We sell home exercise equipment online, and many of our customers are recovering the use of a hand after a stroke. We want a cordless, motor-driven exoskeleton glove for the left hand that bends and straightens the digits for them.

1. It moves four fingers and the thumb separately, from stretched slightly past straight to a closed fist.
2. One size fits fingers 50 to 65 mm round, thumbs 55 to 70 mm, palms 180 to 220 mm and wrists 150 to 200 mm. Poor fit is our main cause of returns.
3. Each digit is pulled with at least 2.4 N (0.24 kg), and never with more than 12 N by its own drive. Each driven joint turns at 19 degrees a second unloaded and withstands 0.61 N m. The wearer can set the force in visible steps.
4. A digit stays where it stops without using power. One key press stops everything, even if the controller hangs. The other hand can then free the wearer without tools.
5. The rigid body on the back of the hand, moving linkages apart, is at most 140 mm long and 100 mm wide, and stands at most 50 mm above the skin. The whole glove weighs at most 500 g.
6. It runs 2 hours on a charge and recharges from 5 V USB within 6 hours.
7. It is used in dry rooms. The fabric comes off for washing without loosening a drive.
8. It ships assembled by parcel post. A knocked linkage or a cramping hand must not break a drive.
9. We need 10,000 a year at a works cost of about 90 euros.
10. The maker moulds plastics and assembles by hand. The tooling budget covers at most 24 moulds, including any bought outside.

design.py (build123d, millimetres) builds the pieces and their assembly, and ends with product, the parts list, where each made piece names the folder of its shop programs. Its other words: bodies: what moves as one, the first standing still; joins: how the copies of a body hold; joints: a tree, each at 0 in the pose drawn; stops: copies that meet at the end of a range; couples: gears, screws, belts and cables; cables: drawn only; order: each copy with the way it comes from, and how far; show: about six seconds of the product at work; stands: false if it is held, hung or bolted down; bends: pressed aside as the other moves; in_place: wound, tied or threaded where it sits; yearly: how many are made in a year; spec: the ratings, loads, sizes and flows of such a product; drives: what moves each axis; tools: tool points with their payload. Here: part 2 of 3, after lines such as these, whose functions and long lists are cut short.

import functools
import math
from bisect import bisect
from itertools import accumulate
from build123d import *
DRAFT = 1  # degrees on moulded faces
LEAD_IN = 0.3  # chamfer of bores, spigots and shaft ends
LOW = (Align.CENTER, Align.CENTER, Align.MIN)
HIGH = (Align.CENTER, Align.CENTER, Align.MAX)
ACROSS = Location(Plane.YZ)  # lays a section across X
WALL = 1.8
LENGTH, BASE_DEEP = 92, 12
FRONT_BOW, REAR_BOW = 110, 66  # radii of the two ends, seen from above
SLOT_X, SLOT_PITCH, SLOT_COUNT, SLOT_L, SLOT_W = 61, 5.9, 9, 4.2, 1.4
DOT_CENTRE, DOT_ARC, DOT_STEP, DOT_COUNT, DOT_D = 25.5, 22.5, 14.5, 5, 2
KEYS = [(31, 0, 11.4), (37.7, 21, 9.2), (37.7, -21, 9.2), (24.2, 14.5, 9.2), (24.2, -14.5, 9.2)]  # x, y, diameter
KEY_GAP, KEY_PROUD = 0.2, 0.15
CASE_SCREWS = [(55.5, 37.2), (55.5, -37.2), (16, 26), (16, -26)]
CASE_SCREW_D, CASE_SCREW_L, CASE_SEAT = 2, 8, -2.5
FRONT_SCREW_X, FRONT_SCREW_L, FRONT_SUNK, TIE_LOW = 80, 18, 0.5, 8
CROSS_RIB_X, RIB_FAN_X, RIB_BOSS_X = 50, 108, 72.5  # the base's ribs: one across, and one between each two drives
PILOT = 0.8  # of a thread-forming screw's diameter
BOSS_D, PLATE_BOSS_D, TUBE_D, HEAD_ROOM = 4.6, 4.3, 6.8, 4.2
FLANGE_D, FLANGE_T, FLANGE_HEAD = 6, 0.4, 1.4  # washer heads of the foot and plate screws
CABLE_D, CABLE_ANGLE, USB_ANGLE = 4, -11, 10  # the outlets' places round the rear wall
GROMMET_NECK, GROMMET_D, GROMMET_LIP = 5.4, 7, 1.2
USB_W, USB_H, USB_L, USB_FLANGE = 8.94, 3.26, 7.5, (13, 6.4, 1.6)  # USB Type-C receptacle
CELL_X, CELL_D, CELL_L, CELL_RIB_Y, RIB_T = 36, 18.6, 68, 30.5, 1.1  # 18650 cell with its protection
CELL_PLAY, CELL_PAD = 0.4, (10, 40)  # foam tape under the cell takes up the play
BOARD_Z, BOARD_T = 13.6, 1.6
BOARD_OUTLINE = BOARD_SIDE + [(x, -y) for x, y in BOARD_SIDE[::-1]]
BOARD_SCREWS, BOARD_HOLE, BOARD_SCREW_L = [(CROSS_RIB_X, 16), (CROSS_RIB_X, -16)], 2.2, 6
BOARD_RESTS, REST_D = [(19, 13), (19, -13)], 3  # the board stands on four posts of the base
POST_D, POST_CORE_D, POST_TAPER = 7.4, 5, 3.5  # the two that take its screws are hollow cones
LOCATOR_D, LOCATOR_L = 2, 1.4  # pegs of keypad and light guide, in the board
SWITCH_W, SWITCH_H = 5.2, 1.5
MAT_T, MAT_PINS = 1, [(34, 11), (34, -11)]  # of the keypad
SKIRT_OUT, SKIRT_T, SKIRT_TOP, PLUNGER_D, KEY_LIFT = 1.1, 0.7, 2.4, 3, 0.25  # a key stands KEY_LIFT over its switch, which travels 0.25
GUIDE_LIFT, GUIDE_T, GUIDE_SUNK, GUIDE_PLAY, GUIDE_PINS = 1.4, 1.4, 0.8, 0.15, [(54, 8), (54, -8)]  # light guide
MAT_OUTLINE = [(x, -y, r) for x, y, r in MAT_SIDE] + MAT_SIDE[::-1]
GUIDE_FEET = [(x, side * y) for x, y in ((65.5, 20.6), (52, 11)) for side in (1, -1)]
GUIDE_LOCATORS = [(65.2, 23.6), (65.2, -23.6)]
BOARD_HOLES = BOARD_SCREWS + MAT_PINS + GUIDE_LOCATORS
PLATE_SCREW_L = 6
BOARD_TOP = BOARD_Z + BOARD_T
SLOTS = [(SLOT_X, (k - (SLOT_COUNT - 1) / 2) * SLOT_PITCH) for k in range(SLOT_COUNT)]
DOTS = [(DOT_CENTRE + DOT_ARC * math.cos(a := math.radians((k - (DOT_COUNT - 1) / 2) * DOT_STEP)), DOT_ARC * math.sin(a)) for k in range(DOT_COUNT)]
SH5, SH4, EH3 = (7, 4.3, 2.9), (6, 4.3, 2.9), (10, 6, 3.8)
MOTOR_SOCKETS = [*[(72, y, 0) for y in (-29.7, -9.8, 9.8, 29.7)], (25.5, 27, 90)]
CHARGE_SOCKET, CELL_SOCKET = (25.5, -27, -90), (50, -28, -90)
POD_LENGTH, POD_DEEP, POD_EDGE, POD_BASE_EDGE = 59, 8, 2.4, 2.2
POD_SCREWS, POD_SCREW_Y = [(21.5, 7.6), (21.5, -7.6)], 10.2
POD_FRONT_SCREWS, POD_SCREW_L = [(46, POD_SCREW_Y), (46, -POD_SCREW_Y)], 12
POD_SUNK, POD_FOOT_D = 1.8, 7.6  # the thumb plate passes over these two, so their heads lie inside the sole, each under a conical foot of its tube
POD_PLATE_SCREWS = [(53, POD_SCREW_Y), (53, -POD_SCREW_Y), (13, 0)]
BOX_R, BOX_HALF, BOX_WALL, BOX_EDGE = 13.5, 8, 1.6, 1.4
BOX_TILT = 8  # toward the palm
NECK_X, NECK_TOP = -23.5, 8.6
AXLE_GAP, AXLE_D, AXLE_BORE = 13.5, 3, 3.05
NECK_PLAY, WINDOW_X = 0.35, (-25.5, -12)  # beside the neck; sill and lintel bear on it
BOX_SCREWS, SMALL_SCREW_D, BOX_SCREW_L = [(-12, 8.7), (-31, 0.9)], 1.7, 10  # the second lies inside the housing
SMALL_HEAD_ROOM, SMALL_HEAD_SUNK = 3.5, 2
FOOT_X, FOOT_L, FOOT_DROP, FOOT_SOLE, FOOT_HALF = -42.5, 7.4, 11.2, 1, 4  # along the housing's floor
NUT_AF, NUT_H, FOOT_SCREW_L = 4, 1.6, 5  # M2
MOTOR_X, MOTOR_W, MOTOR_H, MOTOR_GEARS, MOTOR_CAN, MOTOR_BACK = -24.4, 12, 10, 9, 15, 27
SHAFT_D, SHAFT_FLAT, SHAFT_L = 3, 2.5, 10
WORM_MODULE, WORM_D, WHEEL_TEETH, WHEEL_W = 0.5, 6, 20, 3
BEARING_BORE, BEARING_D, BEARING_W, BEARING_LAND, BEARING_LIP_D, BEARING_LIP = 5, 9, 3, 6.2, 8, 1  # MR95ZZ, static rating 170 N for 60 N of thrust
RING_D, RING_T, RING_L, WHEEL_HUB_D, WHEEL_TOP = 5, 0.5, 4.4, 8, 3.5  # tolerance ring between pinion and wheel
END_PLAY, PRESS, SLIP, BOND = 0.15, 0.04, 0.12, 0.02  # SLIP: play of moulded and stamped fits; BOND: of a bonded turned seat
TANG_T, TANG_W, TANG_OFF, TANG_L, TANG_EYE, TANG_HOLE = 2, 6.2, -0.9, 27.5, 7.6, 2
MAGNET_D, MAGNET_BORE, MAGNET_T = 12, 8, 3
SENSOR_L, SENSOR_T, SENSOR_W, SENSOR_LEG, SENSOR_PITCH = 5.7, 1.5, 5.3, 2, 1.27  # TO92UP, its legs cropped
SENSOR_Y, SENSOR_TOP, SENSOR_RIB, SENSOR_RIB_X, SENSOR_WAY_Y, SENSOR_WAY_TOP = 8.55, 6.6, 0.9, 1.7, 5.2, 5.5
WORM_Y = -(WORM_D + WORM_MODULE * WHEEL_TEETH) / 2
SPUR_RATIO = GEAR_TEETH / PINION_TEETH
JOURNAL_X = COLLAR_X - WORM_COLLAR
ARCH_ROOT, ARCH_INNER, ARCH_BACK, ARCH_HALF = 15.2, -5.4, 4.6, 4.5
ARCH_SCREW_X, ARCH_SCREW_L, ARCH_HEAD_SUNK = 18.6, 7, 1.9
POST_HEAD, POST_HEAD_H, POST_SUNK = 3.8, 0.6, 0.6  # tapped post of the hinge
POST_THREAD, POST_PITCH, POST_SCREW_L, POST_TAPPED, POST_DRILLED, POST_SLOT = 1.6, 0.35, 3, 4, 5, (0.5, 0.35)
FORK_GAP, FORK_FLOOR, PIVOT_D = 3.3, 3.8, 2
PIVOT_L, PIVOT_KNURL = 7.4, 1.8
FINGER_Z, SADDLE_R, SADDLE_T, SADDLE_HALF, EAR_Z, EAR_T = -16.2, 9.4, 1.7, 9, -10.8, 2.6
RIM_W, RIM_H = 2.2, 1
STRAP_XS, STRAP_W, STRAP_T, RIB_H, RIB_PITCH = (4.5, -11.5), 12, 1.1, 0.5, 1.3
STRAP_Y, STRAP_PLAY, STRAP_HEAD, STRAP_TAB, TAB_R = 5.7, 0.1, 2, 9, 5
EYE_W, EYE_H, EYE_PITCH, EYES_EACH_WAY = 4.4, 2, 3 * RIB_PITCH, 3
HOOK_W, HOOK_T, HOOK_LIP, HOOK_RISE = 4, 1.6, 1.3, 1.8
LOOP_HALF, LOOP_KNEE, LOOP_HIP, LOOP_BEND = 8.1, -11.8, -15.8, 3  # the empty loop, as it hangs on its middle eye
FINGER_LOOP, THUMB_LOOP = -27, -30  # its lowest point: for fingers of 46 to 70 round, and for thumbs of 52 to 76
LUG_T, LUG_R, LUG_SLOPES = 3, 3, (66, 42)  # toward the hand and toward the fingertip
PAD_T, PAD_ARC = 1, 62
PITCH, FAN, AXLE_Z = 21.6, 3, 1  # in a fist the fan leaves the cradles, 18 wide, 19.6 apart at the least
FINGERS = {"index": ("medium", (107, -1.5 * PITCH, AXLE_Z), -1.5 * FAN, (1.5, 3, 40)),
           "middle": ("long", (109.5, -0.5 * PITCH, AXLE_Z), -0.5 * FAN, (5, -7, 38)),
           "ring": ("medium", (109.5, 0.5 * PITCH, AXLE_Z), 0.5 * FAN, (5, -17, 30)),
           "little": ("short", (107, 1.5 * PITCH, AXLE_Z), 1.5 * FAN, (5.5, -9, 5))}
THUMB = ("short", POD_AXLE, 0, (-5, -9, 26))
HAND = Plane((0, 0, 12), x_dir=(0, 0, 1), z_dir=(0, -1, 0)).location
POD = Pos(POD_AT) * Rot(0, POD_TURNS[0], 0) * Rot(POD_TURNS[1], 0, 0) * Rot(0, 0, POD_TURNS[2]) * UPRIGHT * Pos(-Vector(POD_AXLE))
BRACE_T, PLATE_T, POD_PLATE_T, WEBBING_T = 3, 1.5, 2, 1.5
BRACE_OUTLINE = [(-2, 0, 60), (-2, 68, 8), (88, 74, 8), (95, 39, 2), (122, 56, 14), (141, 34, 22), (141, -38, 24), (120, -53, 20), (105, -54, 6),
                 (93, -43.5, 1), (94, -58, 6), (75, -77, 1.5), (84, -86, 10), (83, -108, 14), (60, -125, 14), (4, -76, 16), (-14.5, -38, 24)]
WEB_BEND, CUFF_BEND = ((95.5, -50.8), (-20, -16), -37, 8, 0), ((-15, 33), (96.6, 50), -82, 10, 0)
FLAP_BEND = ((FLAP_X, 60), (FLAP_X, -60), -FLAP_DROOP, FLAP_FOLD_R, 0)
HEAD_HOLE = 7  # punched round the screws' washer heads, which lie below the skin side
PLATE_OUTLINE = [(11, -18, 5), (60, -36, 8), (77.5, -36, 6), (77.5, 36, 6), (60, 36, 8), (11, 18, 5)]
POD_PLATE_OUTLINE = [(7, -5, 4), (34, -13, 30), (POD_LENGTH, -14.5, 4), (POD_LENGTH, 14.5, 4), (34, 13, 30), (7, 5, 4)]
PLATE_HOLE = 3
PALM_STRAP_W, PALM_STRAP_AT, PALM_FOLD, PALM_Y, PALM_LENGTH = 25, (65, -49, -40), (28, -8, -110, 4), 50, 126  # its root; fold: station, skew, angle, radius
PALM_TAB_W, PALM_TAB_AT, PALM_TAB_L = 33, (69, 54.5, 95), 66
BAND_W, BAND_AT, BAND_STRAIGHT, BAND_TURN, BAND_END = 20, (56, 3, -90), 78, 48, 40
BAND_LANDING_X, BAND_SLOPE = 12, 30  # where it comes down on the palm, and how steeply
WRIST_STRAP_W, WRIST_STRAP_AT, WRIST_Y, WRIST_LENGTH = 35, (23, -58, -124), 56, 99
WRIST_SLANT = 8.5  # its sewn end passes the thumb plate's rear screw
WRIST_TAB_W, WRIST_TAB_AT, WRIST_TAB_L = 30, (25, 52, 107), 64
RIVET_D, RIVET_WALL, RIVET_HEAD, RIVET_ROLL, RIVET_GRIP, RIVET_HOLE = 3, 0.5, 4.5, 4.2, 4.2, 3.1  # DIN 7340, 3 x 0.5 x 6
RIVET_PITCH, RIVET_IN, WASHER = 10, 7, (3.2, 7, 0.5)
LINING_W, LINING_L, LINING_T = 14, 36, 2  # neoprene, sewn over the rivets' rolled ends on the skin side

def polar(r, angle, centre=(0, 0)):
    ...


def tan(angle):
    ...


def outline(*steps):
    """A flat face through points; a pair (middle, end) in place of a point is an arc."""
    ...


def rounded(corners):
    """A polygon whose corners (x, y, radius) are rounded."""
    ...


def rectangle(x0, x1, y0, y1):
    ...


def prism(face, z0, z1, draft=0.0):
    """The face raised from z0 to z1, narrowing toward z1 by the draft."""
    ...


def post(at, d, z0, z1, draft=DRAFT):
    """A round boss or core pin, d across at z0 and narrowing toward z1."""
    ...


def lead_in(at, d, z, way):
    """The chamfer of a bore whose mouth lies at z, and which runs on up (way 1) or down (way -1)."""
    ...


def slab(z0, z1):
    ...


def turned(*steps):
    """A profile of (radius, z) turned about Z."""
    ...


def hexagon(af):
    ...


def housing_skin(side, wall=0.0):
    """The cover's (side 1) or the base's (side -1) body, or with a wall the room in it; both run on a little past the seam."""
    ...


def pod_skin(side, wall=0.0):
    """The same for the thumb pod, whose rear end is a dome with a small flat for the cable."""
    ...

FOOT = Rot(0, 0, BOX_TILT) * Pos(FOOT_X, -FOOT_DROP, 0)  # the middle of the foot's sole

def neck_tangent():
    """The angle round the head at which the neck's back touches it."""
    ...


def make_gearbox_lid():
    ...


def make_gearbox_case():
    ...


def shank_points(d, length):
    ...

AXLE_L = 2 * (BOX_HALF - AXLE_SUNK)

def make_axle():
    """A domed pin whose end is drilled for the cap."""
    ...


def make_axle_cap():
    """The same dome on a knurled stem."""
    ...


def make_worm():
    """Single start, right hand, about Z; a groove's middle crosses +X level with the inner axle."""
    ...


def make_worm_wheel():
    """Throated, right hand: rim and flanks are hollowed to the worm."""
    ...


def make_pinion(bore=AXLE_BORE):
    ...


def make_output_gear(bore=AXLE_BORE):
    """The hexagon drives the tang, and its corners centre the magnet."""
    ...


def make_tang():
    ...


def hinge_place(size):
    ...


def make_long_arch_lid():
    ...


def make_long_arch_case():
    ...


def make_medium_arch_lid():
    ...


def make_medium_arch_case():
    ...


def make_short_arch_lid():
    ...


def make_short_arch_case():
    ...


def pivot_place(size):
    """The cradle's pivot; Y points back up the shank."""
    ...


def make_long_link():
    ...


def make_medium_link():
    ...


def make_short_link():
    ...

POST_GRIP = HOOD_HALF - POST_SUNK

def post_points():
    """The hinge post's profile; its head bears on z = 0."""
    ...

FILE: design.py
def make_hinge_post():
    """Slotted, and tapped at its end; it is longer than the hood is wide between its sunk seats, so that the screw seats on it and not on the plastic."""
    end = -2 * POST_GRIP - SLIP
    with BuildPart() as pin:
        add(turned(*post_points()))
        with Locations((0, 0, POST_HEAD_H)):
            Box(POST_HEAD + 1, *POST_SLOT, align=HIGH, mode=Mode.SUBTRACT)
        add([post((0, 0), POST_THREAD, end, end + POST_TAPPED, 0), post((0, 0), POST_THREAD - POST_PITCH, end, end + POST_DRILLED, 0)], mode=Mode.SUBTRACT)
    return pin.part


def make_pivot_pin():
    """Knurled where it lies in the fork's nearer cheek."""
    with BuildPart() as pin:
        Cylinder(PIVOT_D / 2, PIVOT_L)
        chamfer(pin.edges().filter_by(GeomType.CIRCLE), LEAD_IN)
    return pin.part


# ---- Cradles

CRADLE_ENDS = STRAP_XS[1] - STRAP_W / 2 - 0.3 - RIM_W, STRAP_XS[0] + STRAP_W / 2 + 0.3 + RIM_W
EAR_TOP = EAR_Z + EAR_T
SLOT_IN, SLOT_OUT, STRAP_ROOM = STRAP_Y - STRAP_PLAY, STRAP_Y + STRAP_T + RIB_H + 2 * STRAP_PLAY, STRAP_W + 4 * STRAP_PLAY


def saddle_round(radius, x0, x1):
    return ACROSS * post((0, FINGER_Z), 2 * radius, x0, x1, 0)


def strap_ways(x):
    """A slot beside a bar in the -Y ear and an open notch in the other; the saddle's two edges end in flat lands."""
    out, low, high = SADDLE_HALF + 1, EAR_Z - 1, EAR_TOP + 5
    section = outline((-SLOT_OUT, low), (out, low), (out, high), (SLOT_IN, high), (SLOT_IN, EAR_TOP), (-SLOT_IN, EAR_TOP), (-SLOT_IN, high), (-out, high), (-out, EAR_TOP), (-SLOT_OUT, EAR_TOP))
    return ACROSS * prism(section, x - STRAP_ROOM / 2, x + STRAP_ROOM / 2)


def hook(x):
    """The strap's pull draws its eye down behind the lip."""
    lip = rectangle(x - HOOK_W / 2, x + HOOK_W / 2, SADDLE_HALF - HOOK_LIP, SADDLE_HALF)
    arm = rectangle(x - HOOK_W / 2 + 0.1, x + HOOK_W / 2 - 0.1, SLOT_IN - 0.5, SADDLE_HALF - HOOK_LIP / 2)
    with BuildPart() as stud:
        add(prism(lip, EAR_TOP, EAR_TOP + HOOK_T + HOOK_RISE, DRAFT))
        fillet(stud.edges().filter_by(Axis.Y).group_by(Axis.Z)[-1], HOOK_RISE / 2)
        add(prism(arm, EAR_TOP, EAR_TOP + HOOK_T, DRAFT))
    return stud.part


def make_cradle():
    x0, x1 = CRADLE_ENDS
    outer, top = SADDLE_R + SADDLE_T, FINGER_Z + SADDLE_R + SADDLE_T
    rear, front = [(LUG_R - (top - 0.5) * math.cos(math.radians(slope))) / math.sin(math.radians(slope)) for slope in LUG_SLOPES]
    with BuildPart() as cradle:
        add(saddle_round(outer, x0 - 1, x1 + 1))
        add(prism(rectangle(x0 - 1, x1 + 1, -12, 12), EAR_Z, EAR_TOP))
        for x, w in ((x0, 2 * RIM_W), (sum(STRAP_XS) / 2, RIM_W + 1), (x1, 2 * RIM_W)):
            add(saddle_round(outer + RIM_H, x - 3, x + 3) & prism(rectangle(x - w / 2, x + w / 2, -15, 15), EAR_Z, 0, DRAFT))
        add(prism(rounded([(x, y, 1.5) for x, y in ((x0, -SADDLE_HALF), (x1, -SADDLE_HALF), (x1, SADDLE_HALF), (x0, SADDLE_HALF))]), EAR_Z, 0, DRAFT), mode=Mode.INTERSECT)
        lug = outline((-rear, top - 0.5), (front, top - 0.5), polar(LUG_R, 90 - LUG_SLOPES[1]), ((0, LUG_R), polar(LUG_R, 90 + LUG_SLOPES[0])))
        add((Rot(90, 0, 0) * prism(lug, -3, 3)) & prism(rectangle(-20, 20, -LUG_T / 2 - 0.07, LUG_T / 2 + 0.07), top - 2, LUG_R + 1, 0.6))
        add(saddle_round(SADDLE_R, x0 - 1, x1 + 1), mode=Mode.SUBTRACT)
        for x in STRAP_XS:
            add(strap_ways(x), mode=Mode.SUBTRACT)
            add(hook(x))
        add(Rot(90, 0, 0) * post((0, 0), PIVOT_D + 0.2, -3, 3, 0), mode=Mode.SUBTRACT)
    return cradle.part


EYE_Z = EAR_TOP + HOOK_T - EYE_H / 2
TAIL_TOP = EYE_Z + EYES_EACH_WAY * EYE_PITCH + EYE_H / 2 + STRAP_TAB


@functools.cache
def strap_line(low):
    """The strap's inner face across the finger, from the tail's tip round the loop to the head."""
    side, hip = [(STRAP_Y, TAIL_TOP), (STRAP_Y, LOOP_KNEE), (LOOP_HALF, LOOP_HIP)], low + LOOP_HALF
    with BuildLine() as line:
        FilletPolyline(*side, (LOOP_HALF, hip), radius=LOOP_BEND)
        ThreePointArc((LOOP_HALF, hip), (0, low), (-LOOP_HALF, hip))
        FilletPolyline((-LOOP_HALF, hip), *[(-y, z) for y, z in side[:0:-1]], (-STRAP_Y, EAR_TOP), radius=LOOP_BEND)
    return line.wire()


def on_strap(line, run, out):
    """The point `run` from the tail's tip, and `out` from the inner face."""
    at, heading = line @ (run / line.length), line % (run / line.length)
    return at.X - heading.Y * out, at.Y + heading.X * out


def strap_eyes(low):
    """The room of each eye, open along X."""
    heights = [on_strap(strap_line(low), TAIL_TOP - EYE_Z + k * EYE_PITCH, STRAP_T / 2)[1] for k in range(-EYES_EACH_WAY, EYES_EACH_WAY + 1)]
    corners = [(-1, -1), (1, -1), (1, 1), (-1, 1)]
    return [ACROSS * prism(rounded([(z + u * EYE_H / 2, v * EYE_W / 2, 0.2) for u, v in corners]), STRAP_Y - 1, LOOP_HALF + 4) for z in heights]


def ribbed_strap(low):
    """Silicone of 70 Shore A, ribbed outside, with a rounded tab to pull it by."""
    line, outer, w = strap_line(low), STRAP_Y + STRAP_T, STRAP_W / 2 + 0.01
    ribs = [on_strap(line, k * RIB_PITCH / 2, STRAP_T + RIB_H * (k % 2)) for k in range(2 * int(line.length / RIB_PITCH) - 1)]
    head = [(-outer, EAR_TOP), (-SADDLE_HALF, EAR_TOP), (-SADDLE_HALF, EAR_TOP + STRAP_HEAD / 2), (-SLOT_OUT, EAR_TOP + STRAP_HEAD), (-STRAP_Y, EAR_TOP + STRAP_HEAD), (-STRAP_Y, EAR_TOP)]
    with BuildPart() as strap:
        with BuildSketch():
            with BuildLine():
                add(line)
                Polyline((STRAP_Y, TAIL_TOP), *ribs, *head)
            make_face()
        extrude(amount=STRAP_W / 2, both=True)
        add(ACROSS * prism(rounded([(low - 5, -w, 0), (TAIL_TOP - 0.1, -w, TAB_R), (TAIL_TOP - 0.1, w, TAB_R), (low - 5, w, 0)]), -15, 15), mode=Mode.INTERSECT)
        add(strap_eyes(low), mode=Mode.SUBTRACT)
    return strap.part


def make_digit_strap():
    return ribbed_strap(FINGER_LOOP)


def make_thumb_strap():
    return ribbed_strap(THUMB_LOOP)


# ---- Housing and pod


def seat_of(digit):
    """A digit's axle in its housing: X along the digit, Z as the housing's."""
    return Pos(*digit[1]) * Rot(0, 0, digit[2])


def foot_spots(digits):
    return [tuple((seat_of(digit) * Pos(FOOT_X, 0)).position)[:2] for digit in digits]


def on_rib(k, x):
    """A point of rib k (-1, 0 or 1), midway between two drives."""
    return x, k * (PITCH - (RIB_FAN_X - x) * tan(FAN))


def rib(k, x0, thick, root, tip):
    """Rib k from x0 forward into the front wall."""
    return Pos(*on_rib(k, x0)) * Rot(0, 0, k * FAN) * prism(rectangle(0, LENGTH + 2 - x0, -thick / 2, thick / 2), root, tip, 0.6 * DRAFT)


FRONT_SCREWS = [on_rib(k, FRONT_SCREW_X) for k in (-1, 0, 1)]
PLATE_SCREWS = BOARD_RESTS + [on_rib(k, RIB_BOSS_X) for k in (1, -1)]


def outlet(angle):
    """A place in the seam of the rear wall; Z points out."""
    return Pos(REAR_BOW, 0) * Rot(0, 0, angle) * Pos(-REAR_BOW, 0) * Location(Plane((0, 0, 0), x_dir=(0, 1, 0), z_dir=(-1, 0, 0)))


POD_OUTLET = Location(Plane((0, 0, 0), x_dir=(0, 1, 0), z_dir=(-1, 0, 0)))


def height(skin, at):
    return max(point.Z for point, _ in skin.find_intersection_points(Axis((*at, -20), (0, 0, 1))))


def neck_windows(digits, side):
    """Notches in the front wall that close round the gearboxes' necks: the heel stands on the sill, and the lintel is drawn down on the neck's back."""
    notch = prism(rectangle(*WINDOW_X, -BOX_HALF - NECK_PLAY, BOX_HALF + NECK_PLAY), -side * 6, BOX_R + 1 if side > 0 else -FOOT_DROP, 0.6)
    if side > 0:
        above = Pos(NECK_X, NECK_TOP - PRESS) * Rot(0, 0, neck_tangent() - 90) * prism(rectangle(-10, 20, 0, 10), -10, 10)
        notch -= Rot(90, 0, 0) * Rot(0, 0, -BOX_TILT) * above
    return [seat_of(digit) * notch for digit in digits]


def grommet_hole(place):
    return place * post((0, 0), GROMMET_NECK, -WALL - 1.5, 1, 0)


def usb_window():
    with BuildSketch() as window:
        SlotOverall(USB_W + 0.2, USB_H + 0.2)
    return outlet(USB_ANGLE) * prism(window.face(), -WALL - 1, 1)


def hanging(skin, at, d, low):
    """A boss that hangs from a cover's roof down to `low`, d across at its tip."""
    return post(at, d, low, height(skin, at) + 1, -0.7 * DRAFT)


def cell_bed():
    return Pos(CELL_X, 0, 0) * Rot(90, 0, 0) * post((0, 0), CELL_D + CELL_PLAY, -CELL_L / 2, CELL_L / 2, 0)


def cell_ribs(half, root, tip):
    return [prism(rectangle(CELL_X - half, CELL_X + half, y - RIB_T / 2 - 0.1, y + RIB_T / 2 + 0.1), root, tip, 0.6 * DRAFT) - cell_bed() for y in (CELL_RIB_Y, -CELL_RIB_Y)]


def cover_shell(skin, screws, front_screws, inside, holes):
    """A cover: the skin less its room, with screw bosses; the tips of the case screws' bosses locate it in the base."""
    bosses = [hanging(skin(1), at, HEAD_ROOM, -1) for at in screws] + [hanging(skin(1), at, HEAD_ROOM, 0) for at in front_screws]
    pilots = [post(at, PILOT * CASE_SCREW_D, -1, FRONT_SUNK - BASE_DEEP + FRONT_SCREW_L + 1.5, DRAFT / 2) for at in front_screws]
    with BuildPart() as cover:
        add(skin(1))
        add([skin(1, WALL), slab(-10, 0)], mode=Mode.SUBTRACT)
        add([feature & skin(1, WALL / 2) for feature in bosses + inside])
        add([post(at, PILOT * CASE_SCREW_D, -1, CASE_SEAT + CASE_SCREW_L + 1.5, DRAFT / 2) for at in screws] + pilots + holes, mode=Mode.SUBTRACT)
    return cover.part


def base_shell(skin, deep, digits, screws, front_screws, plate_screws, inside, holes, posts=(), sunk=FRONT_SUNK):
    """A base: screw tubes, a seat for each gearbox's foot, and bosses for the plate's screws."""
    floor = WALL - deep
    tubes = [post(at, d, -deep, 0, 0.7 * DRAFT) for d, spots in ((TUBE_D + 0.2, screws), (BOSS_D + 0.1, front_screws)) for at in spots]
    bosses = [post(at, PLATE_BOSS_D, floor - 0.5, PLATE_SCREW_L + 0.6 - deep) for at in plate_screws]
    cheeks = [seat_of(digit) * prism(rectangle(FOOT_X - 3, FOOT_X + 3, y - RIB_T / 2, y + RIB_T / 2), -FOOT_DROP - 0.5, 1.5 - FOOT_DROP, DRAFT)
              for digit in digits for y in (FOOT_HALF + 0.1 + RIB_T / 2, -FOOT_HALF - 0.1 - RIB_T / 2)]
    with BuildPart() as base:
        add(skin(-1))
        add([skin(-1, WALL), slab(0, 10)], mode=Mode.SUBTRACT)
        for feature in tubes + bosses + inside:
            add(feature & skin(-1, WALL / 2))
        add([*cheeks, *posts])
        for at in screws:
            add([post(at, HEAD_ROOM, CASE_SEAT, -deep - 1, -0.7 * DRAFT), post(at, CASE_SCREW_D + 0.3, CASE_SEAT, 0, 0), post(at, HEAD_ROOM + 0.15, -1, 0.5, 0)], mode=Mode.SUBTRACT)
            add(lead_in(at, HEAD_ROOM + 0.15, 0, -1), mode=Mode.SUBTRACT)
        for at in front_screws:
            add([post(at, HEAD_ROOM, sunk - deep, -deep - 1, 0), post(at, CASE_SCREW_D + 0.2, -deep, 0, -DRAFT / 2)], mode=Mode.SUBTRACT)
        add([post(at, PILOT * CASE_SCREW_D, -deep, PLATE_SCREW_L - 0.7 - deep, 0) for at in plate_screws], mode=Mode.SUBTRACT)
        add([post(at, 2.3, -deep, floor, 0) for at in foot_spots(digits)] + holes, mode=Mode.SUBTRACT)
    return base.part


def light_slot(at, length, width):
    with BuildSketch() as slot:
        with Locations(at):
            RectangleRounded(length, width, 0.3)
    return slot.face()


def make_cover():
    skin = housing_skin(1)
    inside = [rib(k, FRONT_SCREW_X, RIB_T + 0.2, 23, TIE_LOW) for k in (-1, 0, 1)] + cell_ribs(6.5, 24, 5.5)
    inside += [hanging(skin, at, 2, BOARD_TOP + MAT_T) for at in MAT_PINS] + [hanging(skin, at, 2, BOARD_TOP + GUIDE_LIFT + GUIDE_T) for at in GUIDE_PINS]
    holes = [prism(light_slot(at, SLOT_L, SLOT_W), BOARD_TOP, 30) for at in SLOTS] + [post(at, DOT_D, BOARD_TOP, 30, 0) for at in DOTS]
    holes += [post((x, y), d + 2 * KEY_GAP, BOARD_TOP, 30, 0) for x, y, d in KEYS]
    return cover_shell(housing_skin, CASE_SCREWS, FRONT_SCREWS, inside, holes + neck_windows(FINGERS.values(), 1) + [grommet_hole(outlet(CABLE_ANGLE)), usb_window()])


def usb_stops():
    """Two ribs behind the socket's flange take the push of the plug."""
    back = WALL + 0.5 + USB_FLANGE[2]
    place = Pos(REAR_BOW, 0) * Rot(0, 0, USB_ANGLE) * Pos(-REAR_BOW, 0)
    return [place * prism(rectangle(back - 0.05, back + 6, y - 0.7, y + 0.7), -BASE_DEEP, USB_FLANGE[1] / 2 - 0.5, 0.6 * DRAFT) for y in (5.7, -5.7)]


POST_CORE_TOP = BOARD_TOP - BOARD_SCREW_L - 2.5  # the board's screw posts are cored from below


def make_base():
    floor = WALL - BASE_DEEP
    ends = [prism(rectangle(CELL_X - 4, CELL_X + 4, y - 0.65, y + 0.65), -BASE_DEEP, -3, 0.6 * DRAFT) for y in (CELL_L / 2 + 1, -CELL_L / 2 - 1)]
    ribs = [rib(k, CROSS_RIB_X, RIB_T + 0.3, -BASE_DEEP, 0) for k in (-1, 0, 1)]
    ribs.append(prism(rectangle(CROSS_RIB_X - RIB_T / 2 - 0.15, CROSS_RIB_X + RIB_T / 2 + 0.15, -50, 50), -BASE_DEEP, 0, 0.6 * DRAFT))
    posts = [post(at, POST_D, floor - 0.5, BOARD_Z, POST_TAPER) for at in BOARD_SCREWS] + [post(at, REST_D, floor + 3, BOARD_Z, 0.6 * DRAFT) for at in BOARD_RESTS]
    holes = [post(at, POST_CORE_D, -BASE_DEEP, POST_CORE_TOP, POST_TAPER) for at in BOARD_SCREWS]
    holes += [post(at, PILOT * CASE_SCREW_D, BOARD_Z, BOARD_TOP - BOARD_SCREW_L - 1, 0) for at in BOARD_SCREWS]
    holes += neck_windows(FINGERS.values(), -1) + [grommet_hole(outlet(CABLE_ANGLE)), usb_window()]
    return base_shell(housing_skin, BASE_DEEP, FINGERS.values(), CASE_SCREWS, FRONT_SCREWS, PLATE_SCREWS, ribs + cell_ribs(8.5, -BASE_DEEP, -5.5) + ends + usb_stops(), holes, posts)


def make_pod_cover():
    return cover_shell(pod_skin, POD_SCREWS, POD_FRONT_SCREWS, [], neck_windows([THUMB], 1) + [grommet_hole(POD_OUTLET)])


def make_pod_base():
    floor = WALL - POD_DEEP
    feet = [post(at, POD_FOOT_D + 1, floor - 0.5, floor + 2, 45) for at in POD_FRONT_SCREWS]
    return base_shell(pod_skin, POD_DEEP, [THUMB], POD_SCREWS, POD_FRONT_SCREWS, POD_PLATE_SCREWS, feet, neck_windows([THUMB], -1) + [grommet_hole(POD_OUTLET)], sunk=POD_SUNK)


def locators(spots, root):
    """Pegs that stand down into the board's holes."""
    tip = BOARD_TOP - LOCATOR_L
    return [Pos(*at) * turned((0, root), (LOCATOR_D / 2, root), (LOCATOR_D / 2 - 0.03, tip + LEAD_IN), (LOCATOR_D / 2 - LEAD_IN, tip), (0, tip)) for at in spots]


def key_well(r, grow=0.0):
    """The room under a key of radius r: inside its skirt, round its plunger."""
    foot, tip = r + SKIRT_OUT - SKIRT_T + grow, SWITCH_H + KEY_LIFT + grow
    return turned((0, -1), (foot, -1), (foot, MAT_T), (r - SKIRT_T + grow, SKIRT_TOP + grow), (PLUNGER_D / 2 + 0.2 - grow, SKIRT_TOP + grow), (PLUNGER_D / 2 - grow, tip), (0, tip))


def make_keypad():
    """Five silicone keys on one mat; each stands on a thin conical skirt over its switch, and its top follows the cover."""
    with BuildPart() as keypad:
        add(prism(rounded(MAT_OUTLINE), BOARD_TOP, BOARD_TOP + MAT_T))
        add(locators(MAT_PINS, BOARD_TOP))
        for x, y, d in KEYS:
            add(Pos(x, y, BOARD_TOP) * turned((0, MAT_T), (d / 2 + SKIRT_OUT, MAT_T), (d / 2, SKIRT_TOP), (0, SKIRT_TOP)))
            add(post((x, y), d, BOARD_TOP + SKIRT_TOP, 30, 0) & (Pos(0, 0, KEY_PROUD) * housing_skin(1)))
            add(Pos(x, y, BOARD_TOP) * key_well(d / 2), mode=Mode.SUBTRACT)
        # the power key glows through its ring and bar
        with BuildSketch(Plane.XY.offset(height(housing_skin(1), KEYS[0][:2]) - 0.6)):
            with Locations(KEYS[0][:2]):
                Circle(3.6)
                Circle(2.8, mode=Mode.SUBTRACT)
                Rectangle(5, 3, align=(Align.MIN, Align.CENTER), mode=Mode.SUBTRACT)
                Rectangle(4, 0.8, align=(Align.MIN, Align.CENTER))
        extrude(amount=2, mode=Mode.SUBTRACT)
    return keypad.part


def make_light_guide():
    """A clear plate over the lamps, with a prong into each slot and dot."""
    low, top, reach = BOARD_TOP + GUIDE_LIFT, BOARD_TOP + GUIDE_LIFT + GUIDE_T, SLOTS[-1][1] + 2.6
    side = [(45, 0, 0), (42, 9, 1), (43.5, 13.5, 1), (SLOT_X - 3.5, 13.5, 1), (SLOT_X - 3.5, reach, 1), (SLOT_X + 5.5, reach, 1)]
    tip = lambda at: height(housing_skin(1), at) - GUIDE_SUNK
    with BuildPart() as guide:
        add(prism(rounded([(x, -y, r) for x, y, r in side[1:]] + side[::-1]), low, top, DRAFT))
        add([prism(light_slot(at, SLOT_L - GUIDE_PLAY, SLOT_W - GUIDE_PLAY), top, tip(at), DRAFT / 2) for at in SLOTS])
        add([post(at, DOT_D - GUIDE_PLAY, top, tip(at), DRAFT / 2) for at in DOTS])
        add([post(at, 1.6, low, BOARD_TOP) for at in GUIDE_FEET] + locators(GUIDE_LOCATORS, low))
    return guide.part


def make_board():
    with BuildPart() as board:
        extrude(outline(*BOARD_OUTLINE), BOARD_T, dir=(0, 0, 1))
        with Locations(*BOARD_HOLES):
            Hole(BOARD_HOLE / 2)
    return board.part


# ---- Soft goods: flat blanks that are curled about bend lines. A bend is (from, to, angle, radius, panel that it hangs on);
# what lies to the left of its line turns, and panel k follows bend k.


def allowance(bend, thick):
    return math.radians(abs(bend[2])) * (bend[3] + thick / 2)


def curl(bend, thick, share=1.0):
    """Takes the flat beyond that share of a bend to its place."""
    a, b, angle, radius = Vector(bend[0]), Vector(bend[1]), bend[2], bend[3]
    along = (b - a).normalized()
    across = Vector(0, 0, 1).cross(along) * allowance(bend, thick)
    centre = a - across / 2 + Vector(0, 0, thick + radius if angle > 0 else -radius)
    return Pos(centre) * Location((0, 0, 0), along, angle * share) * Pos(-centre - across * share)


def panels(bends, thick):
    places = [Location()]
    for bend in bends:
        places.append(places[bend[4]] * curl(bend, thick))
    return places


def bend_onto(place, target, thick, radius, near, way, reach, panel):
    """The bend that turns the panel at `place` into the plane `target` (the sheet's underside), on the side `way` of the flat point `near`."""
    goal = Plane(place.inverse() * target)
    normal = goal.z_dir
    across = Vector(normal.X, normal.Y).normalized()
    across *= math.copysign(1, across.dot(Vector(way)))
    angle = math.degrees(math.atan2(-normal.dot(across), normal.Z))
    start = Vector(*near, thick / 2)
    corner = (goal.origin + normal * (thick / 2) - start).dot(normal) / across.dot(normal)
    middle = Vector(near) + across * (corner - (radius + thick / 2) * (tan(abs(angle) / 2) - math.radians(abs(angle)) / 2))
    along = across.cross(Vector(0, 0, 1))
    return tuple(middle - along * reach)[:2], tuple(middle + along * reach)[:2], angle, radius, panel

def curled(blank, bends, thick):
    """The blank as it is worn: flat panels and round bends."""
    places, strips, solids = panels(bends, thick), [], []
    for bend in bends:
        a, b = Vector(bend[0]), Vector(bend[1])
        across = Vector(0, 0, 1).cross((b - a).normalized()) * allowance(bend, thick)
        strips.append(outline(*[tuple(p)[:2] for p in (a - across / 2, b - across / 2, b + across / 2, a + across / 2)]))
        sections = []
        for k in range(7):
            shift = across * (k / 6 - 0.5)
            cut = blank.intersect(Edge.make_line(a + shift, b + shift)).edges()[0]
            p, q = sorted((cut @ 0, cut @ 1), key=lambda v: v.dot(b - a))
            up = Vector(0, 0, thick)
            sections.append(places[bend[4]] * curl(bend, thick, k / 6) * Wire.make_polygon([p, q, q + up, p + up]))
        solids.append(Solid.make_loft(sections))
    for face in (blank - strips).faces():
        beyond = lambda bend, strip: face.distance_to(strip) < 1e-4 and (Vector(bend[1]) - Vector(bend[0])).cross(face.center() - Vector(bend[0])).Z > 0
        panel = max((k + 1 for k, pair in enumerate(zip(bends, strips)) if beyond(*pair)), default=0)
        solids.append(places[panel] * Solid.extrude(face, (0, 0, thick)))
    return solids[0].fuse(*solids[1:], tol=1e-4)


FLAT = HAND * Pos(0, 0, -BASE_DEEP - PLATE_T - BRACE_T)
WING_BEND = bend_onto(FLAT * curl(WEB_BEND, BRACE_T), POD * Pos(0, 0, -POD_DEEP - POD_PLATE_T - BRACE_T), BRACE_T, 8, (45, -50), (0, -1), 75, 1)
BRACE_BENDS = [WEB_BEND, WING_BEND, CUFF_BEND, FLAP_BEND]
WEB, WING, CUFF = [FLAT * place for place in panels(BRACE_BENDS, BRACE_T)[1:4]]


def facing_palm(y):
    return Location(Plane((0, y, 0), x_dir=(1, 0, 0), z_dir=(0, 1, 0)))


def strap_bends(start, first, targets):
    """A strap's bends: those given, then round onto each (plane, radius) in turn."""
    bends = list(first)
    for target, radius in targets:
        place = start * panels(bends, WEBBING_T)[-1]
        crossing = station(bend_onto(place, target, WEBBING_T, radius, (0, 0), (1, 0), 45, 0))
        bends.append(bend_onto(place, target, WEBBING_T, radius, (crossing, 0), (1, 0), 45, len(bends)))
    return bends


def station(bend):
    """Where a bend's line crosses the strap's middle."""
    (x0, y0), (x1, y1) = bend[:2]
    return x0 - (x1 - x0) * y0 / (y1 - y0)


PALM_STRAP = WEB * Pos(*PALM_STRAP_AT[:2], BRACE_T) * Rot(0, 0, PALM_STRAP_AT[2])
PALM_BENDS = strap_bends(PALM_STRAP, [((PALM_FOLD[0] - 20 * tan(PALM_FOLD[1]), 20), (PALM_FOLD[0] + 20 * tan(PALM_FOLD[1]), -20), *PALM_FOLD[2:], 0)],
                         [(facing_palm(PALM_Y), 12)])
PALM_TAB = CUFF * Pos(*PALM_TAB_AT[:2], BRACE_T) * Rot(0, 0, PALM_TAB_AT[2])
PALM_TAB_BENDS = strap_bends(PALM_TAB, [], [(facing_palm(PALM_Y + WEBBING_T), 8)])
THUMB_BAND = POD * Pos(*BAND_AT[:2], -POD_DEEP - POD_PLATE_T - BRACE_T - WEBBING_T) * Rot(0, 0, BAND_AT[2])
BAND_BENDS = strap_bends(THUMB_BAND, [], [(Pos(BAND_LANDING_X, PALM_Y + WEBBING_T) * Rot(0, 0, BAND_SLOPE) * facing_palm(0), 5), (facing_palm(PALM_Y + WEBBING_T), 12)])
WRIST_STRAP = WING * Pos(*WRIST_STRAP_AT[:2], -WEBBING_T) * Rot(0, 0, WRIST_STRAP_AT[2])
WRIST_BENDS = strap_bends(WRIST_STRAP, [], [(facing_palm(WRIST_Y), 8)])
WRIST_TAB = CUFF * Pos(*WRIST_TAB_AT[:2], BRACE_T) * Rot(0, 0, WRIST_TAB_AT[2])
TAB_BENDS = strap_bends(WRIST_TAB, [], [(facing_palm(WRIST_Y + WEBBING_T), 8)])
RIVET_SPOTS = [(RIVET_IN, k * RIVET_PITCH) for k in (-1, 0, 1)]
RIVETS = [PALM_TAB * Pos(*at, WEBBING_T) for at in RIVET_SPOTS]


def on_panel(panel, place):
    return tuple((panel.inverse() * place).position)[:2]


def brace_holes():
    """(x, y, diameter) in the flat."""
    return ([(*at, HEAD_HOLE) for at in PLATE_SCREWS] + [(*on_panel(WING, POD * Pos(*at)), HEAD_HOLE) for at in POD_PLATE_SCREWS]
            + [(*on_panel(CUFF, place), RIVET_HOLE) for place in RIVETS])


def palm_strap_outline():
    w = PALM_STRAP_W / 2
    return [(0, -w, 10), (PALM_LENGTH, -w, 8), (PALM_LENGTH, w, 8), (0, w, 10)]


def palm_tab_outline():
    w, end = PALM_TAB_W / 2, PALM_STRAP_W / 2 + 1
    return [(0, -w, 4), (PALM_TAB_L, -end, 8), (PALM_TAB_L, end, 8), (0, w, 4)]


def thumb_band_outline():
    """It crosses the ball of the thumb, then turns toward the fingers."""
    w, knee = BAND_W / 2, BAND_W / 2 * tan(BAND_TURN / 2)
    tip = polar(BAND_END, BAND_TURN, (BAND_STRAIGHT, 0))
    return [(0, -w, 2), (BAND_STRAIGHT + knee, -w, BAND_W + 10), (*polar(w, BAND_TURN - 90, tip), w - 1), (*polar(w, BAND_TURN + 90, tip), w - 1), (BAND_STRAIGHT - knee, w, 10), (0, w, 2)]


def lining_outline():
    return [(u * LINING_W / 2, v * LINING_L / 2, 5) for u, v in ((-1, -1), (1, -1), (1, 1), (-1, 1))]


def wrist_strap_outline():
    w = WRIST_STRAP_W / 2
    return [(WRIST_SLANT, -w, 2), (WRIST_LENGTH, -w, 12), (WRIST_LENGTH, w, 12), (-WRIST_SLANT, w, 2)]


def wrist_tab_outline():
    w = WRIST_TAB_W / 2
    return [(0, -w, 2), (WRIST_TAB_L, -w, 14), (WRIST_TAB_L, w, 14), (0, w, 2)]


def thumb_band_holes():
    return [(*on_panel(THUMB_BAND, POD * Pos(*POD_PLATE_SCREWS[1])), HEAD_HOLE)]


def palm_tab_holes():
    return [(*at, RIVET_HOLE) for at in RIVET_SPOTS]


def plate_holes(screws, digits):
    """For the plate's own screws, and clear round the heads of the foot screws."""
    return [(*at, PLATE_HOLE) for at in screws] + [(*at, HEAD_HOLE) for at in foot_spots(digits)]


def blank(corners, holes=()):
    with BuildSketch() as flat:
        add(rounded(corners))
        for x, y, d in holes:
            with Locations((x, y)):
                Circle(d / 2, mode=Mode.SUBTRACT)
    return flat.face()


def make_brace():
    """Back panel, thumb web and wing, cuff and knuckle flap in one piece of loop-faced neoprene."""
    with BuildPart() as brace:
        add(curled(blank(BRACE_OUTLINE, brace_holes()), BRACE_BENDS, BRACE_T))
    return brace.part


def make_palm_strap():
    with BuildPart() as strap:
        add(curled(blank(palm_strap_outline()), PALM_BENDS, WEBBING_T))
    return strap.part


def make_palm_tab():
    with BuildPart() as tab:
        add(curled(blank(palm_tab_outline(), palm_tab_holes()), PALM_TAB_BENDS, WEBBING_T))
    return tab.part


def make_thumb_band():
    with BuildPart() as band:
        add(curled(blank(thumb_band_outline(), thumb_band_holes()), BAND_BENDS, WEBBING_T))
    return band.part


def make_rivet_lining():
    with BuildPart() as lining:
        extrude(blank(lining_outline()), LINING_T, dir=(0, 0, 1))
    return lining.part


def make_wrist_strap():
    with BuildPart() as strap:
        add(curled(blank(wrist_strap_outline()), WRIST_BENDS, WEBBING_T))
    return strap.part


def make_wrist_tab():
    with BuildPart() as tab:
        add(curled(blank(wrist_tab_outline()), TAB_BENDS, WEBBING_T))
    return tab.part


def make_back_plate():
    with BuildPart() as plate:
        extrude(blank(PLATE_OUTLINE, plate_holes(PLATE_SCREWS, FINGERS.values())), PLATE_T, dir=(0, 0, 1))
    return plate.part


def make_thumb_plate():
    with BuildPart() as plate:
        extrude(blank(POD_PLATE_OUTLINE, plate_holes(POD_PLATE_SCREWS, [THUMB])), POD_PLATE_T, dir=(0, 0, 1))
    return plate.part


PAD_L = CRADLE_ENDS[1] - CRADLE_ENDS[0] - 3


def make_cradle_pad():
    """A foam strip in the saddle's hollow, about Z."""
    with BuildPart() as pad:
        with BuildSketch(Plane.XZ):
            with Locations((SADDLE_R - PAD_T / 2, 0)):
                Rectangle(PAD_T, PAD_L)
        revolve(axis=Axis.Z, revolution_arc=PAD_ARC)
    return pad.part


# ---- Bought parts


def pan_screw(d, length):
    """Cross-recessed pan head, pointed; the head bears on z = 0 and the shank points down."""
    head, high = 0.95 * d, 0.83 * d
    with BuildPart() as screw:
        add(turned((0, high), (0.6 * d, high), ((0.87 * d, 0.72 * high), (head, 0.45 * high)), (head, 0), (d / 2, 0), (d / 2, 0.8 * d - length), (d / 10, -length), (0, -length)))
        with BuildSketch(Plane.XY.offset(high)):
            Rectangle(d, d / 4)
            Rectangle(d / 4, d)
        extrude(amount=-0.55 * high, mode=Mode.SUBTRACT)
    return screw.part


def flange_screw(length):
    """2 mm, with a cross-recessed washer head."""
    with BuildPart() as screw:
        add(turned((0, FLANGE_HEAD), (1.1, FLANGE_HEAD), ((1.65, 1), (1.9, FLANGE_T)), (FLANGE_D / 2, FLANGE_T), (FLANGE_D / 2, 0), *shank_points(CASE_SCREW_D, length)[::-1]))
        with BuildSketch(Plane.XY.offset(FLANGE_HEAD)):
            Rectangle(2, 0.5)
            Rectangle(0.5, 2)
        extrude(amount=-0.9, mode=Mode.SUBTRACT)
    return screw.part


def make_nut():
    with BuildPart() as nut:
        extrude(hexagon(NUT_AF), NUT_H, dir=(0, 0, 1))
        Hole(1)
    return nut.part


def make_hinge_screw():
    r = POST_THREAD / 2
    with BuildPart() as screw:
        add(turned((0, POST_HEAD_H), (POST_HEAD / 2 - 0.5, POST_HEAD_H), (POST_HEAD / 2, 0.25), (POST_HEAD / 2, 0), (r, 0), (r, 0.2 - POST_SCREW_L), (r - 0.2, -POST_SCREW_L), (0, -POST_SCREW_L)))
        with BuildSketch(Plane.XY.offset(POST_HEAD_H)):
            Rectangle(1.9, 0.45)
            Rectangle(0.45, 1.9)
        extrude(amount=-0.45, mode=Mode.SUBTRACT)
    return screw.part


def tube(bore, d, length):
    with BuildPart() as ring:
        Cylinder(d / 2, length, align=LOW)
        Hole(bore / 2)
    return ring.part


def make_bearing_inner():
    return tube(BEARING_BORE, BEARING_LAND, BEARING_W)


def make_bearing_outer():
    """With its balls and shields."""
    with BuildPart() as ring:
        add(tube(BEARING_LAND + 0.1, BEARING_D, BEARING_W))
        add([post((0, 0), BEARING_LIP_D, z, z + 0.2, 0) for z in (0, BEARING_W - 0.2)], mode=Mode.SUBTRACT)
    return ring.part


def make_slip_ring():
    """Its waves, which are squeezed 0.15 between pinion and wheel"""
    return tube(RING_D - PRESS, RING_D + 2 * RING_T + PRESS, RING_L)


def make_magnet():
    return tube(MAGNET_BORE, MAGNET_D, MAGNET_T)


def make_angle_sensor():
    """Its face looks along -Y, and its four legs point to -X: supply, ground, test (soldered to ground) and signal."""
    with BuildPart() as sensor:
        Box(SENSOR_L, SENSOR_T, SENSOR_W)
        with Locations(*[(-(SENSOR_L + SENSOR_LEG) / 2, 0, k * SENSOR_PITCH) for k in (-1.5, -0.5, 0.5, 1.5)]):
            Box(SENSOR_LEG, 0.4, 0.4)
    return sensor.part


def make_cell_pad():
    """As squeezed from 1.5 thick."""
    with BuildPart() as pad:
        Box(*CELL_PAD, BASE_DEEP - WALL - CELL_D / 2, align=LOW)
    return pad.part


def make_motor():
    """The gearbox's front is z = 0; the two terminals are at the tail."""
    end = -MOTOR_GEARS - MOTOR_CAN
    with BuildPart() as motor:
        Box(MOTOR_W, MOTOR_H, 1.5, align=HIGH)
        with Locations((0, 0, 1 - MOTOR_GEARS)):
            Box(MOTOR_W, MOTOR_H, 1, align=HIGH)
        with Locations((MOTOR_W / 2 - 1.1, 1.1 - MOTOR_H / 2, -0.5), (1.1 - MOTOR_W / 2, MOTOR_H / 2 - 1.1, -0.5)):
            Cylinder(1, MOTOR_GEARS - 1, align=HIGH)
        with Locations((-1.8, -1.8, 0.8 - MOTOR_GEARS)):
            Cylinder(2.9, 3.2, align=LOW)
        Cylinder(2, 0.8, align=LOW)
        Cylinder(SHAFT_D / 2 + 0.03, 4, mode=Mode.SUBTRACT)
        with Locations((-4.5, 0), (4.5, 0)):
            Cylinder(0.8, 4, mode=Mode.SUBTRACT)  # M1.6, unused: the sleeve holds the gearbox
        with BuildSketch(Plane.XY.offset(-MOTOR_GEARS)):
            Circle(MOTOR_W / 2)
            Rectangle(MOTOR_W + 1, MOTOR_H, mode=Mode.INTERSECT)
        extrude(amount=-MOTOR_CAN)
        with Locations((0, 0, end)):
            Cylinder(2.5, 1, align=HIGH)
        with Locations((-4, 0, end), (4, 0, end)):
            Box(0.4, 1.8, MOTOR_BACK + end, align=HIGH)
    return motor.part


def make_motor_shaft():
    with BuildPart() as shaft:
        with Locations((0, 0, -4.5)):
            Cylinder(SHAFT_D / 2, SHAFT_L + 4.5, align=LOW)
            Cylinder(3.7, 2.8, align=LOW)  # the last gear
        chamfer(shaft.edges().sort_by(Axis.Z)[-1], LEAD_IN)
        with Locations((0, SHAFT_FLAT - SHAFT_D / 2, 1)):
            Box(SHAFT_D, SHAFT_D, SHAFT_L, align=(Align.CENTER, Align.MIN, Align.MIN), mode=Mode.SUBTRACT)
    return shaft.part


def make_cell():
    with BuildPart() as cell:
        Cylinder(CELL_D / 2, CELL_L)
        fillet(cell.edges().filter_by(GeomType.CIRCLE), 0.8)
    return cell.part


def make_grommet():
    """Moulded on the thumb cable; the wall lies between its flanges."""
    neck, rim, inner = GROMMET_NECK / 2, GROMMET_D / 2, -WALL - 0.6
    with BuildPart() as grommet:
        add(turned((CABLE_D / 2, GROMMET_LIP), (rim - 0.9, GROMMET_LIP), (rim, 0.4), (rim, 0), (neck, 0), (neck, inner), (rim, inner), (rim, inner - GROMMET_LIP), (CABLE_D / 2, inner - GROMMET_LIP)))
    return grommet.part


def make_usb_socket():
    """USB Type-C; its mouth is z = 0."""
    with BuildPart() as socket:
        with BuildSketch():
            SlotOverall(USB_W, USB_H)
        extrude(amount=-USB_L)
        with Locations((0, 0, -WALL - 0.5)):
            Box(*USB_FLANGE, align=HIGH)
        with BuildSketch():
            SlotOverall(8.34, 2.56)
        extrude(amount=-6.2, mode=Mode.SUBTRACT)
        with Locations((0, 0, -1.7)):
            Box(6.7, 0.7, 4.6, align=HIGH)
    return socket.part


def make_switch():
    with BuildPart() as switch:
        Box(SWITCH_W, SWITCH_W, SWITCH_H - 0.7, align=LOW)
        Cylinder(1, SWITCH_H, align=LOW)
    return switch.part


def plug_section(size, tight=0.0):
    """Keyed by a shoulder on each side."""
    w, h = size[0] / 2 - 0.5, size[2] / 2 - 0.45 + tight / 2
    return outline((-w, -h), (w, -h), (w, 0), (w - 0.5, 0), (w - 0.5, h), (0.5 - w, h), (0.5 - w, 0), (-w, 0))


def socket_of(size):
    """The mouth is z = 0."""
    with BuildPart() as socket:
        Box(size[0], size[2], size[1], align=HIGH)
        add(prism(plug_section(size), 0, 1 - size[1]), mode=Mode.SUBTRACT)
    return socket.part


def plug_of(size):
    with BuildPart() as plug:
        add(prism(plug_section(size, PRESS), 0, 1 - size[1]))
        Box(size[0] - 0.4, size[2] - 0.4, 1.6, align=LOW)
    return plug.part


def make_rivet():
    """As set, through strap, brace and washer; the flange bears on z = 0."""
    hole, r, roll = RIVET_D / 2 - RIVET_WALL, RIVET_D / 2, RIVET_ROLL / 2
    with BuildPart() as rivet:
        add(turned((hole, 0), ((hole + 0.15, 0.35), (r, RIVET_WALL)), (RIVET_HEAD / 2, RIVET_WALL), (RIVET_HEAD / 2, 0), (r, 0), (r, -RIVET_GRIP), (roll, -RIVET_GRIP),
                   (((hole + roll) / 2, -RIVET_GRIP - RIVET_WALL), (hole, -RIVET_GRIP))))
    return rivet.part


# ---- Places

DIGITS = {**{name: (HAND, digit) for name, digit in FINGERS.items()}, "thumb": (POD, THUMB)}
SIZES = [digit[0] for _, digit in DIGITS.values()]
BOXES = [home * seat_of(digit) * Rot(90, 0, 0) * Rot(0, 0, -BOX_TILT) for home, digit in DIGITS.values()]
POSES = [digit[3] for _, digit in DIGITS.values()]
ROOTS = [box * Rot(0, 0, -pose[0]) for box, pose in zip(BOXES, POSES)]
HINGES = [root * hinge_place(size) * Rot(0, 0, pose[1]) for root, size, pose in zip(ROOTS, SIZES, POSES)]
PIVOTS = [hinge * pivot_place(size) for hinge, size in zip(HINGES, SIZES)]
CRADLES = [pivot * Rot(0, 0, pose[2]) * Rot(-90, 0, 0) for pivot, pose in zip(PIVOTS, POSES)]
# With the tang straight ahead, a tooth of the gear stands in a gap of the pinion, and the wheel has a tooth toward the worm
CLUSTER_TURNS = [SPUR_RATIO * pose[0] for pose in POSES]
CLUSTERS = [box * Pos(-AXLE_GAP, 0) * Rot(0, 0, turn) for box, turn in zip(BOXES, CLUSTER_TURNS)]
MOTOR_AXES = [box * Pos(0, WORM_Y) * Rot(0, 90, 0) for box in BOXES]
WORMS = [axis * Rot(0, 0, 90 - WHEEL_TEETH * turn) for axis, turn in zip(MOTOR_AXES, CLUSTER_TURNS)]
SENSORS = [box * Pos(0, SENSOR_Y, SENSOR_TOP - SENSOR_W / 2) for box in BOXES]
FEET = [box * FOOT * Rot(-90, 0, 0) for box in BOXES]
DOWN = Rot(180, 0, 0)


def under_board(x, y, way, size):
    return HAND * Pos(x, y, BOARD_Z - size[2] / 2) * Rot(0, 0, way) * ACROSS


MOTOR_PLUGS = [under_board(*spot, SH5) for spot in MOTOR_SOCKETS]
CHARGE_PLUG, CELL_PLUG = under_board(*CHARGE_SOCKET, SH4), under_board(*CELL_SOCKET, EH3)
GROMMETS = [HAND * outlet(CABLE_ANGLE), POD * POD_OUTLET]


def of_size(places, size):
    return [place for place, own in zip(places, SIZES) if own == size]


if __name__ == "__main__":
    gearbox_case, gearbox_lid, axle, worm, wheel, pinion = make_gearbox_case(), make_gearbox_lid(), make_axle(), make_worm(), make_worm_wheel(), make_pinion()
    gear, tang, motor, shaft, nut = make_output_gear(), make_tang(), make_motor(), make_motor_shaft(), make_nut()
    long_case, long_lid, short_case, short_lid = make_long_arch_case(), make_long_arch_lid(), make_short_arch_case(), make_short_arch_lid()
    medium_case, medium_lid, cradle, strap, pad = make_medium_arch_case(), make_medium_arch_lid(), make_cradle(), make_digit_strap(), make_cradle_pad()
    long_link, medium_link, short_link = make_long_link(), make_medium_link(), make_short_link()
    box_screw, arch_screw = pan_screw(SMALL_SCREW_D, BOX_SCREW_L), pan_screw(SMALL_SCREW_D, ARCH_SCREW_L)
    case_screw, board_screw, front_screw, pod_screw = [pan_screw(CASE_SCREW_D, length) for length in (CASE_SCREW_L, BOARD_SCREW_L, FRONT_SCREW_L, POD_SCREW_L)]
    plate_screw, foot_screw, magnet, sensor = flange_screw(PLATE_SCREW_L), flange_screw(FOOT_SCREW_L), make_magnet(), make_angle_sensor()
    hinge_post, hinge_screw, pivot_pin, switch, grommet, rivet = make_hinge_post(), make_hinge_screw(), make_pivot_pin(), make_switch(), make_grommet(), make_rivet()
    cap, slip_ring, inner_ring, outer_ring, washer = make_axle_cap(), make_slip_ring(), make_bearing_inner(), make_bearing_outer(), tube(*WASHER)
    motor_socket, motor_plug, thumb_strap = socket_of(SH5), plug_of(SH5), make_thumb_strap()
    assembly = Compound(children=[
        HAND * make_base(),  # Base-1
        HAND * make_cover(),  # Cover-1
        HAND * make_keypad(),  # Keypad-1
        HAND * make_light_guide(),  # Light guide-1
        HAND * Pos(0, 0, BOARD_Z) * make_board(),  # Board-1
        *[HAND * Pos(x, y, BOARD_TOP) * switch for x, y, _ in KEYS],  # Key switch
        *[place * motor_socket for place in MOTOR_PLUGS],  # Motor socket
        *[place * motor_plug for place in MOTOR_PLUGS],  # Motor plug
        CHARGE_PLUG * socket_of(SH4),  # Charge socket-1
        CHARGE_PLUG * plug_of(SH4),  # Charge plug-1
        CELL_PLUG * socket_of(EH3),  # Cell socket-1
        CELL_PLUG * plug_of(EH3),  # Cell plug-1
        HAND * Pos(CELL_X, 0, 0) * Rot(90, 0, 0) * make_cell(),  # Cell-1
        HAND * Pos(CELL_X, 0, WALL - BASE_DEEP) * make_cell_pad(),  # Cell pad-1
        HAND * outlet(USB_ANGLE) * make_usb_socket(),  # USB socket-1
        *[place * grommet for place in GROMMETS],  # Grommet
        POD * make_pod_base(),  # Pod base-1
        POD * make_pod_cover(),  # Pod cover-1
        *[HAND * Pos(*at, BOARD_TOP) * board_screw for at in BOARD_SCREWS],  # Board screw
        *[home * Pos(*at, CASE_SEAT) * DOWN * case_screw for home, spots in ((HAND, CASE_SCREWS), (POD, POD_SCREWS)) for at in spots],  # Case screw
        *[HAND * Pos(*at, FRONT_SUNK - BASE_DEEP) * DOWN * front_screw for at in FRONT_SCREWS],  # Front screw
        *[POD * Pos(*at, POD_SUNK - POD_DEEP) * DOWN * pod_screw for at in POD_FRONT_SCREWS],  # Pod screw
        *[home * Pos(*at, -deep) * DOWN * plate_screw for home, deep, spots in ((HAND, BASE_DEEP + PLATE_T, PLATE_SCREWS), (POD, POD_DEEP + POD_PLATE_T, POD_PLATE_SCREWS)) for at in spots],  # Plate screw
        *[box * gearbox_case for box in BOXES],  # Gearbox case
        *[box * gearbox_lid for box in BOXES],  # Gearbox lid
        *[box * Pos(x, 0, -AXLE_L / 2) * DOWN * axle for box in BOXES for x in (0, -AXLE_GAP)],  # Axle
        *[box * Pos(x, 0, AXLE_L / 2) * cap for box in BOXES for x in (0, -AXLE_GAP)],  # Axle cap
        *[box * Pos(*at, BOX_HALF - SMALL_HEAD_SUNK) * box_screw for box in BOXES for at in BOX_SCREWS],  # Gearbox screw
        *[foot * Pos(0, 0, FOOT_SOLE) * Rot(0, 0, 90) * nut for foot in FEET],  # Foot nut
        *[foot * Pos(0, 0, -WALL) * DOWN * foot_screw for foot in FEET],  # Foot screw
        *[axis * Pos(0, 0, MOTOR_X) * motor for axis in MOTOR_AXES],  # Motor
        *[place * Pos(0, 0, MOTOR_X) * shaft for place in WORMS],  # Motor shaft
        *[place * worm for place in WORMS],  # Worm
        *[axis * Pos(0, 0, JOURNAL_X - BEARING_W) * inner_ring for axis in MOTOR_AXES],  # Bearing inner
        *[axis * Pos(0, 0, JOURNAL_X - BEARING_W) * outer_ring for axis in MOTOR_AXES],  # Bearing outer
        *[place * Pos(0, 0, -WHEEL_W / 2) * slip_ring for place in CLUSTERS],  # Slip ring
        *[place * wheel for place in CLUSTERS],  # Worm wheel
        *[place * pinion for place in CLUSTERS],  # Pinion
        *[root * gear for root in ROOTS],  # Output gear
        *[root * tang for root in ROOTS],  # Tang
        *[root * Pos(0, 0, TANG_T / 2) * magnet for root in ROOTS],  # Magnet
        *[place * sensor for place in SENSORS],  # Angle sensor
        *[root * long_case for root in of_size(ROOTS, "long")],  # Long arch case
        *[root * long_lid for root in of_size(ROOTS, "long")],  # Long arch lid
        *[root * medium_case for root in of_size(ROOTS, "medium")],  # Medium arch case
        *[root * medium_lid for root in of_size(ROOTS, "medium")],  # Medium arch lid
        *[root * short_case for root in of_size(ROOTS, "short")],  # Short arch case
        *[root * short_lid for root in of_size(ROOTS, "short")],  # Short arch lid
        *[root * Pos(ARCH_SCREW_X, TANG_OFF, ARCH_HALF - ARCH_HEAD_SUNK) * arch_screw for root in ROOTS],  # Arch screw
        *[hinge * long_link for hinge in of_size(HINGES, "long")],  # Long link
        *[hinge * medium_link for hinge in of_size(HINGES, "medium")],  # Medium link
        *[hinge * short_link for hinge in of_size(HINGES, "short")],  # Short link
        *[hinge * Pos(0, 0, -POST_GRIP) * DOWN * hinge_post for hinge in HINGES],  # Hinge post
        *[hinge * Pos(0, 0, POST_GRIP + SLIP) * hinge_screw for hinge in HINGES],  # Hinge screw
        *[pivot * pivot_pin for pivot in PIVOTS],  # Pivot pin
        *[place * cradle for place in CRADLES],  # Cradle
        *[place * Pos(sum(CRADLE_ENDS) / 2, 0, FINGER_Z) * ACROSS * Rot(0, 0, 90 - PAD_ARC / 2) * pad for place in CRADLES],  # Cradle pad
        *[place * Pos(x, 0, 0) * ACROSS * strap for place in CRADLES[:-1] for x in STRAP_XS],  # Digit strap
        *[CRADLES[-1] * Pos(x, 0, 0) * ACROSS * thumb_strap for x in STRAP_XS],  # Thumb strap
        FLAT * make_brace(),  # Brace-1
        HAND * Pos(0, 0, -BASE_DEEP - PLATE_T) * make_back_plate(),  # Back plate-1
        POD * Pos(0, 0, -POD_DEEP - POD_PLATE_T) * make_thumb_plate(),  # Thumb plate-1
        PALM_STRAP * make_palm_strap(),  # Palm strap-1
        PALM_TAB * make_palm_tab(),  # Palm tab-1
        THUMB_BAND * make_thumb_band(),  # Thumb band-1
        PALM_TAB * Pos(RIVET_IN, 0, -BRACE_T - LINING_T) * make_rivet_lining(),  # Rivet lining-1
        WRIST_STRAP * make_wrist_strap(),  # Wrist strap-1
        WRIST_TAB * make_wrist_tab(),  # Wrist tab-1
        *[place * rivet for place in RIVETS],  # Rivet
        *[place * Pos(0, 0, -RIVET_GRIP) * washer for place in RIVETS],  # Washer
    ])


NAMES = list(DIGITS)
COUNT = range(1, len(NAMES) + 1)
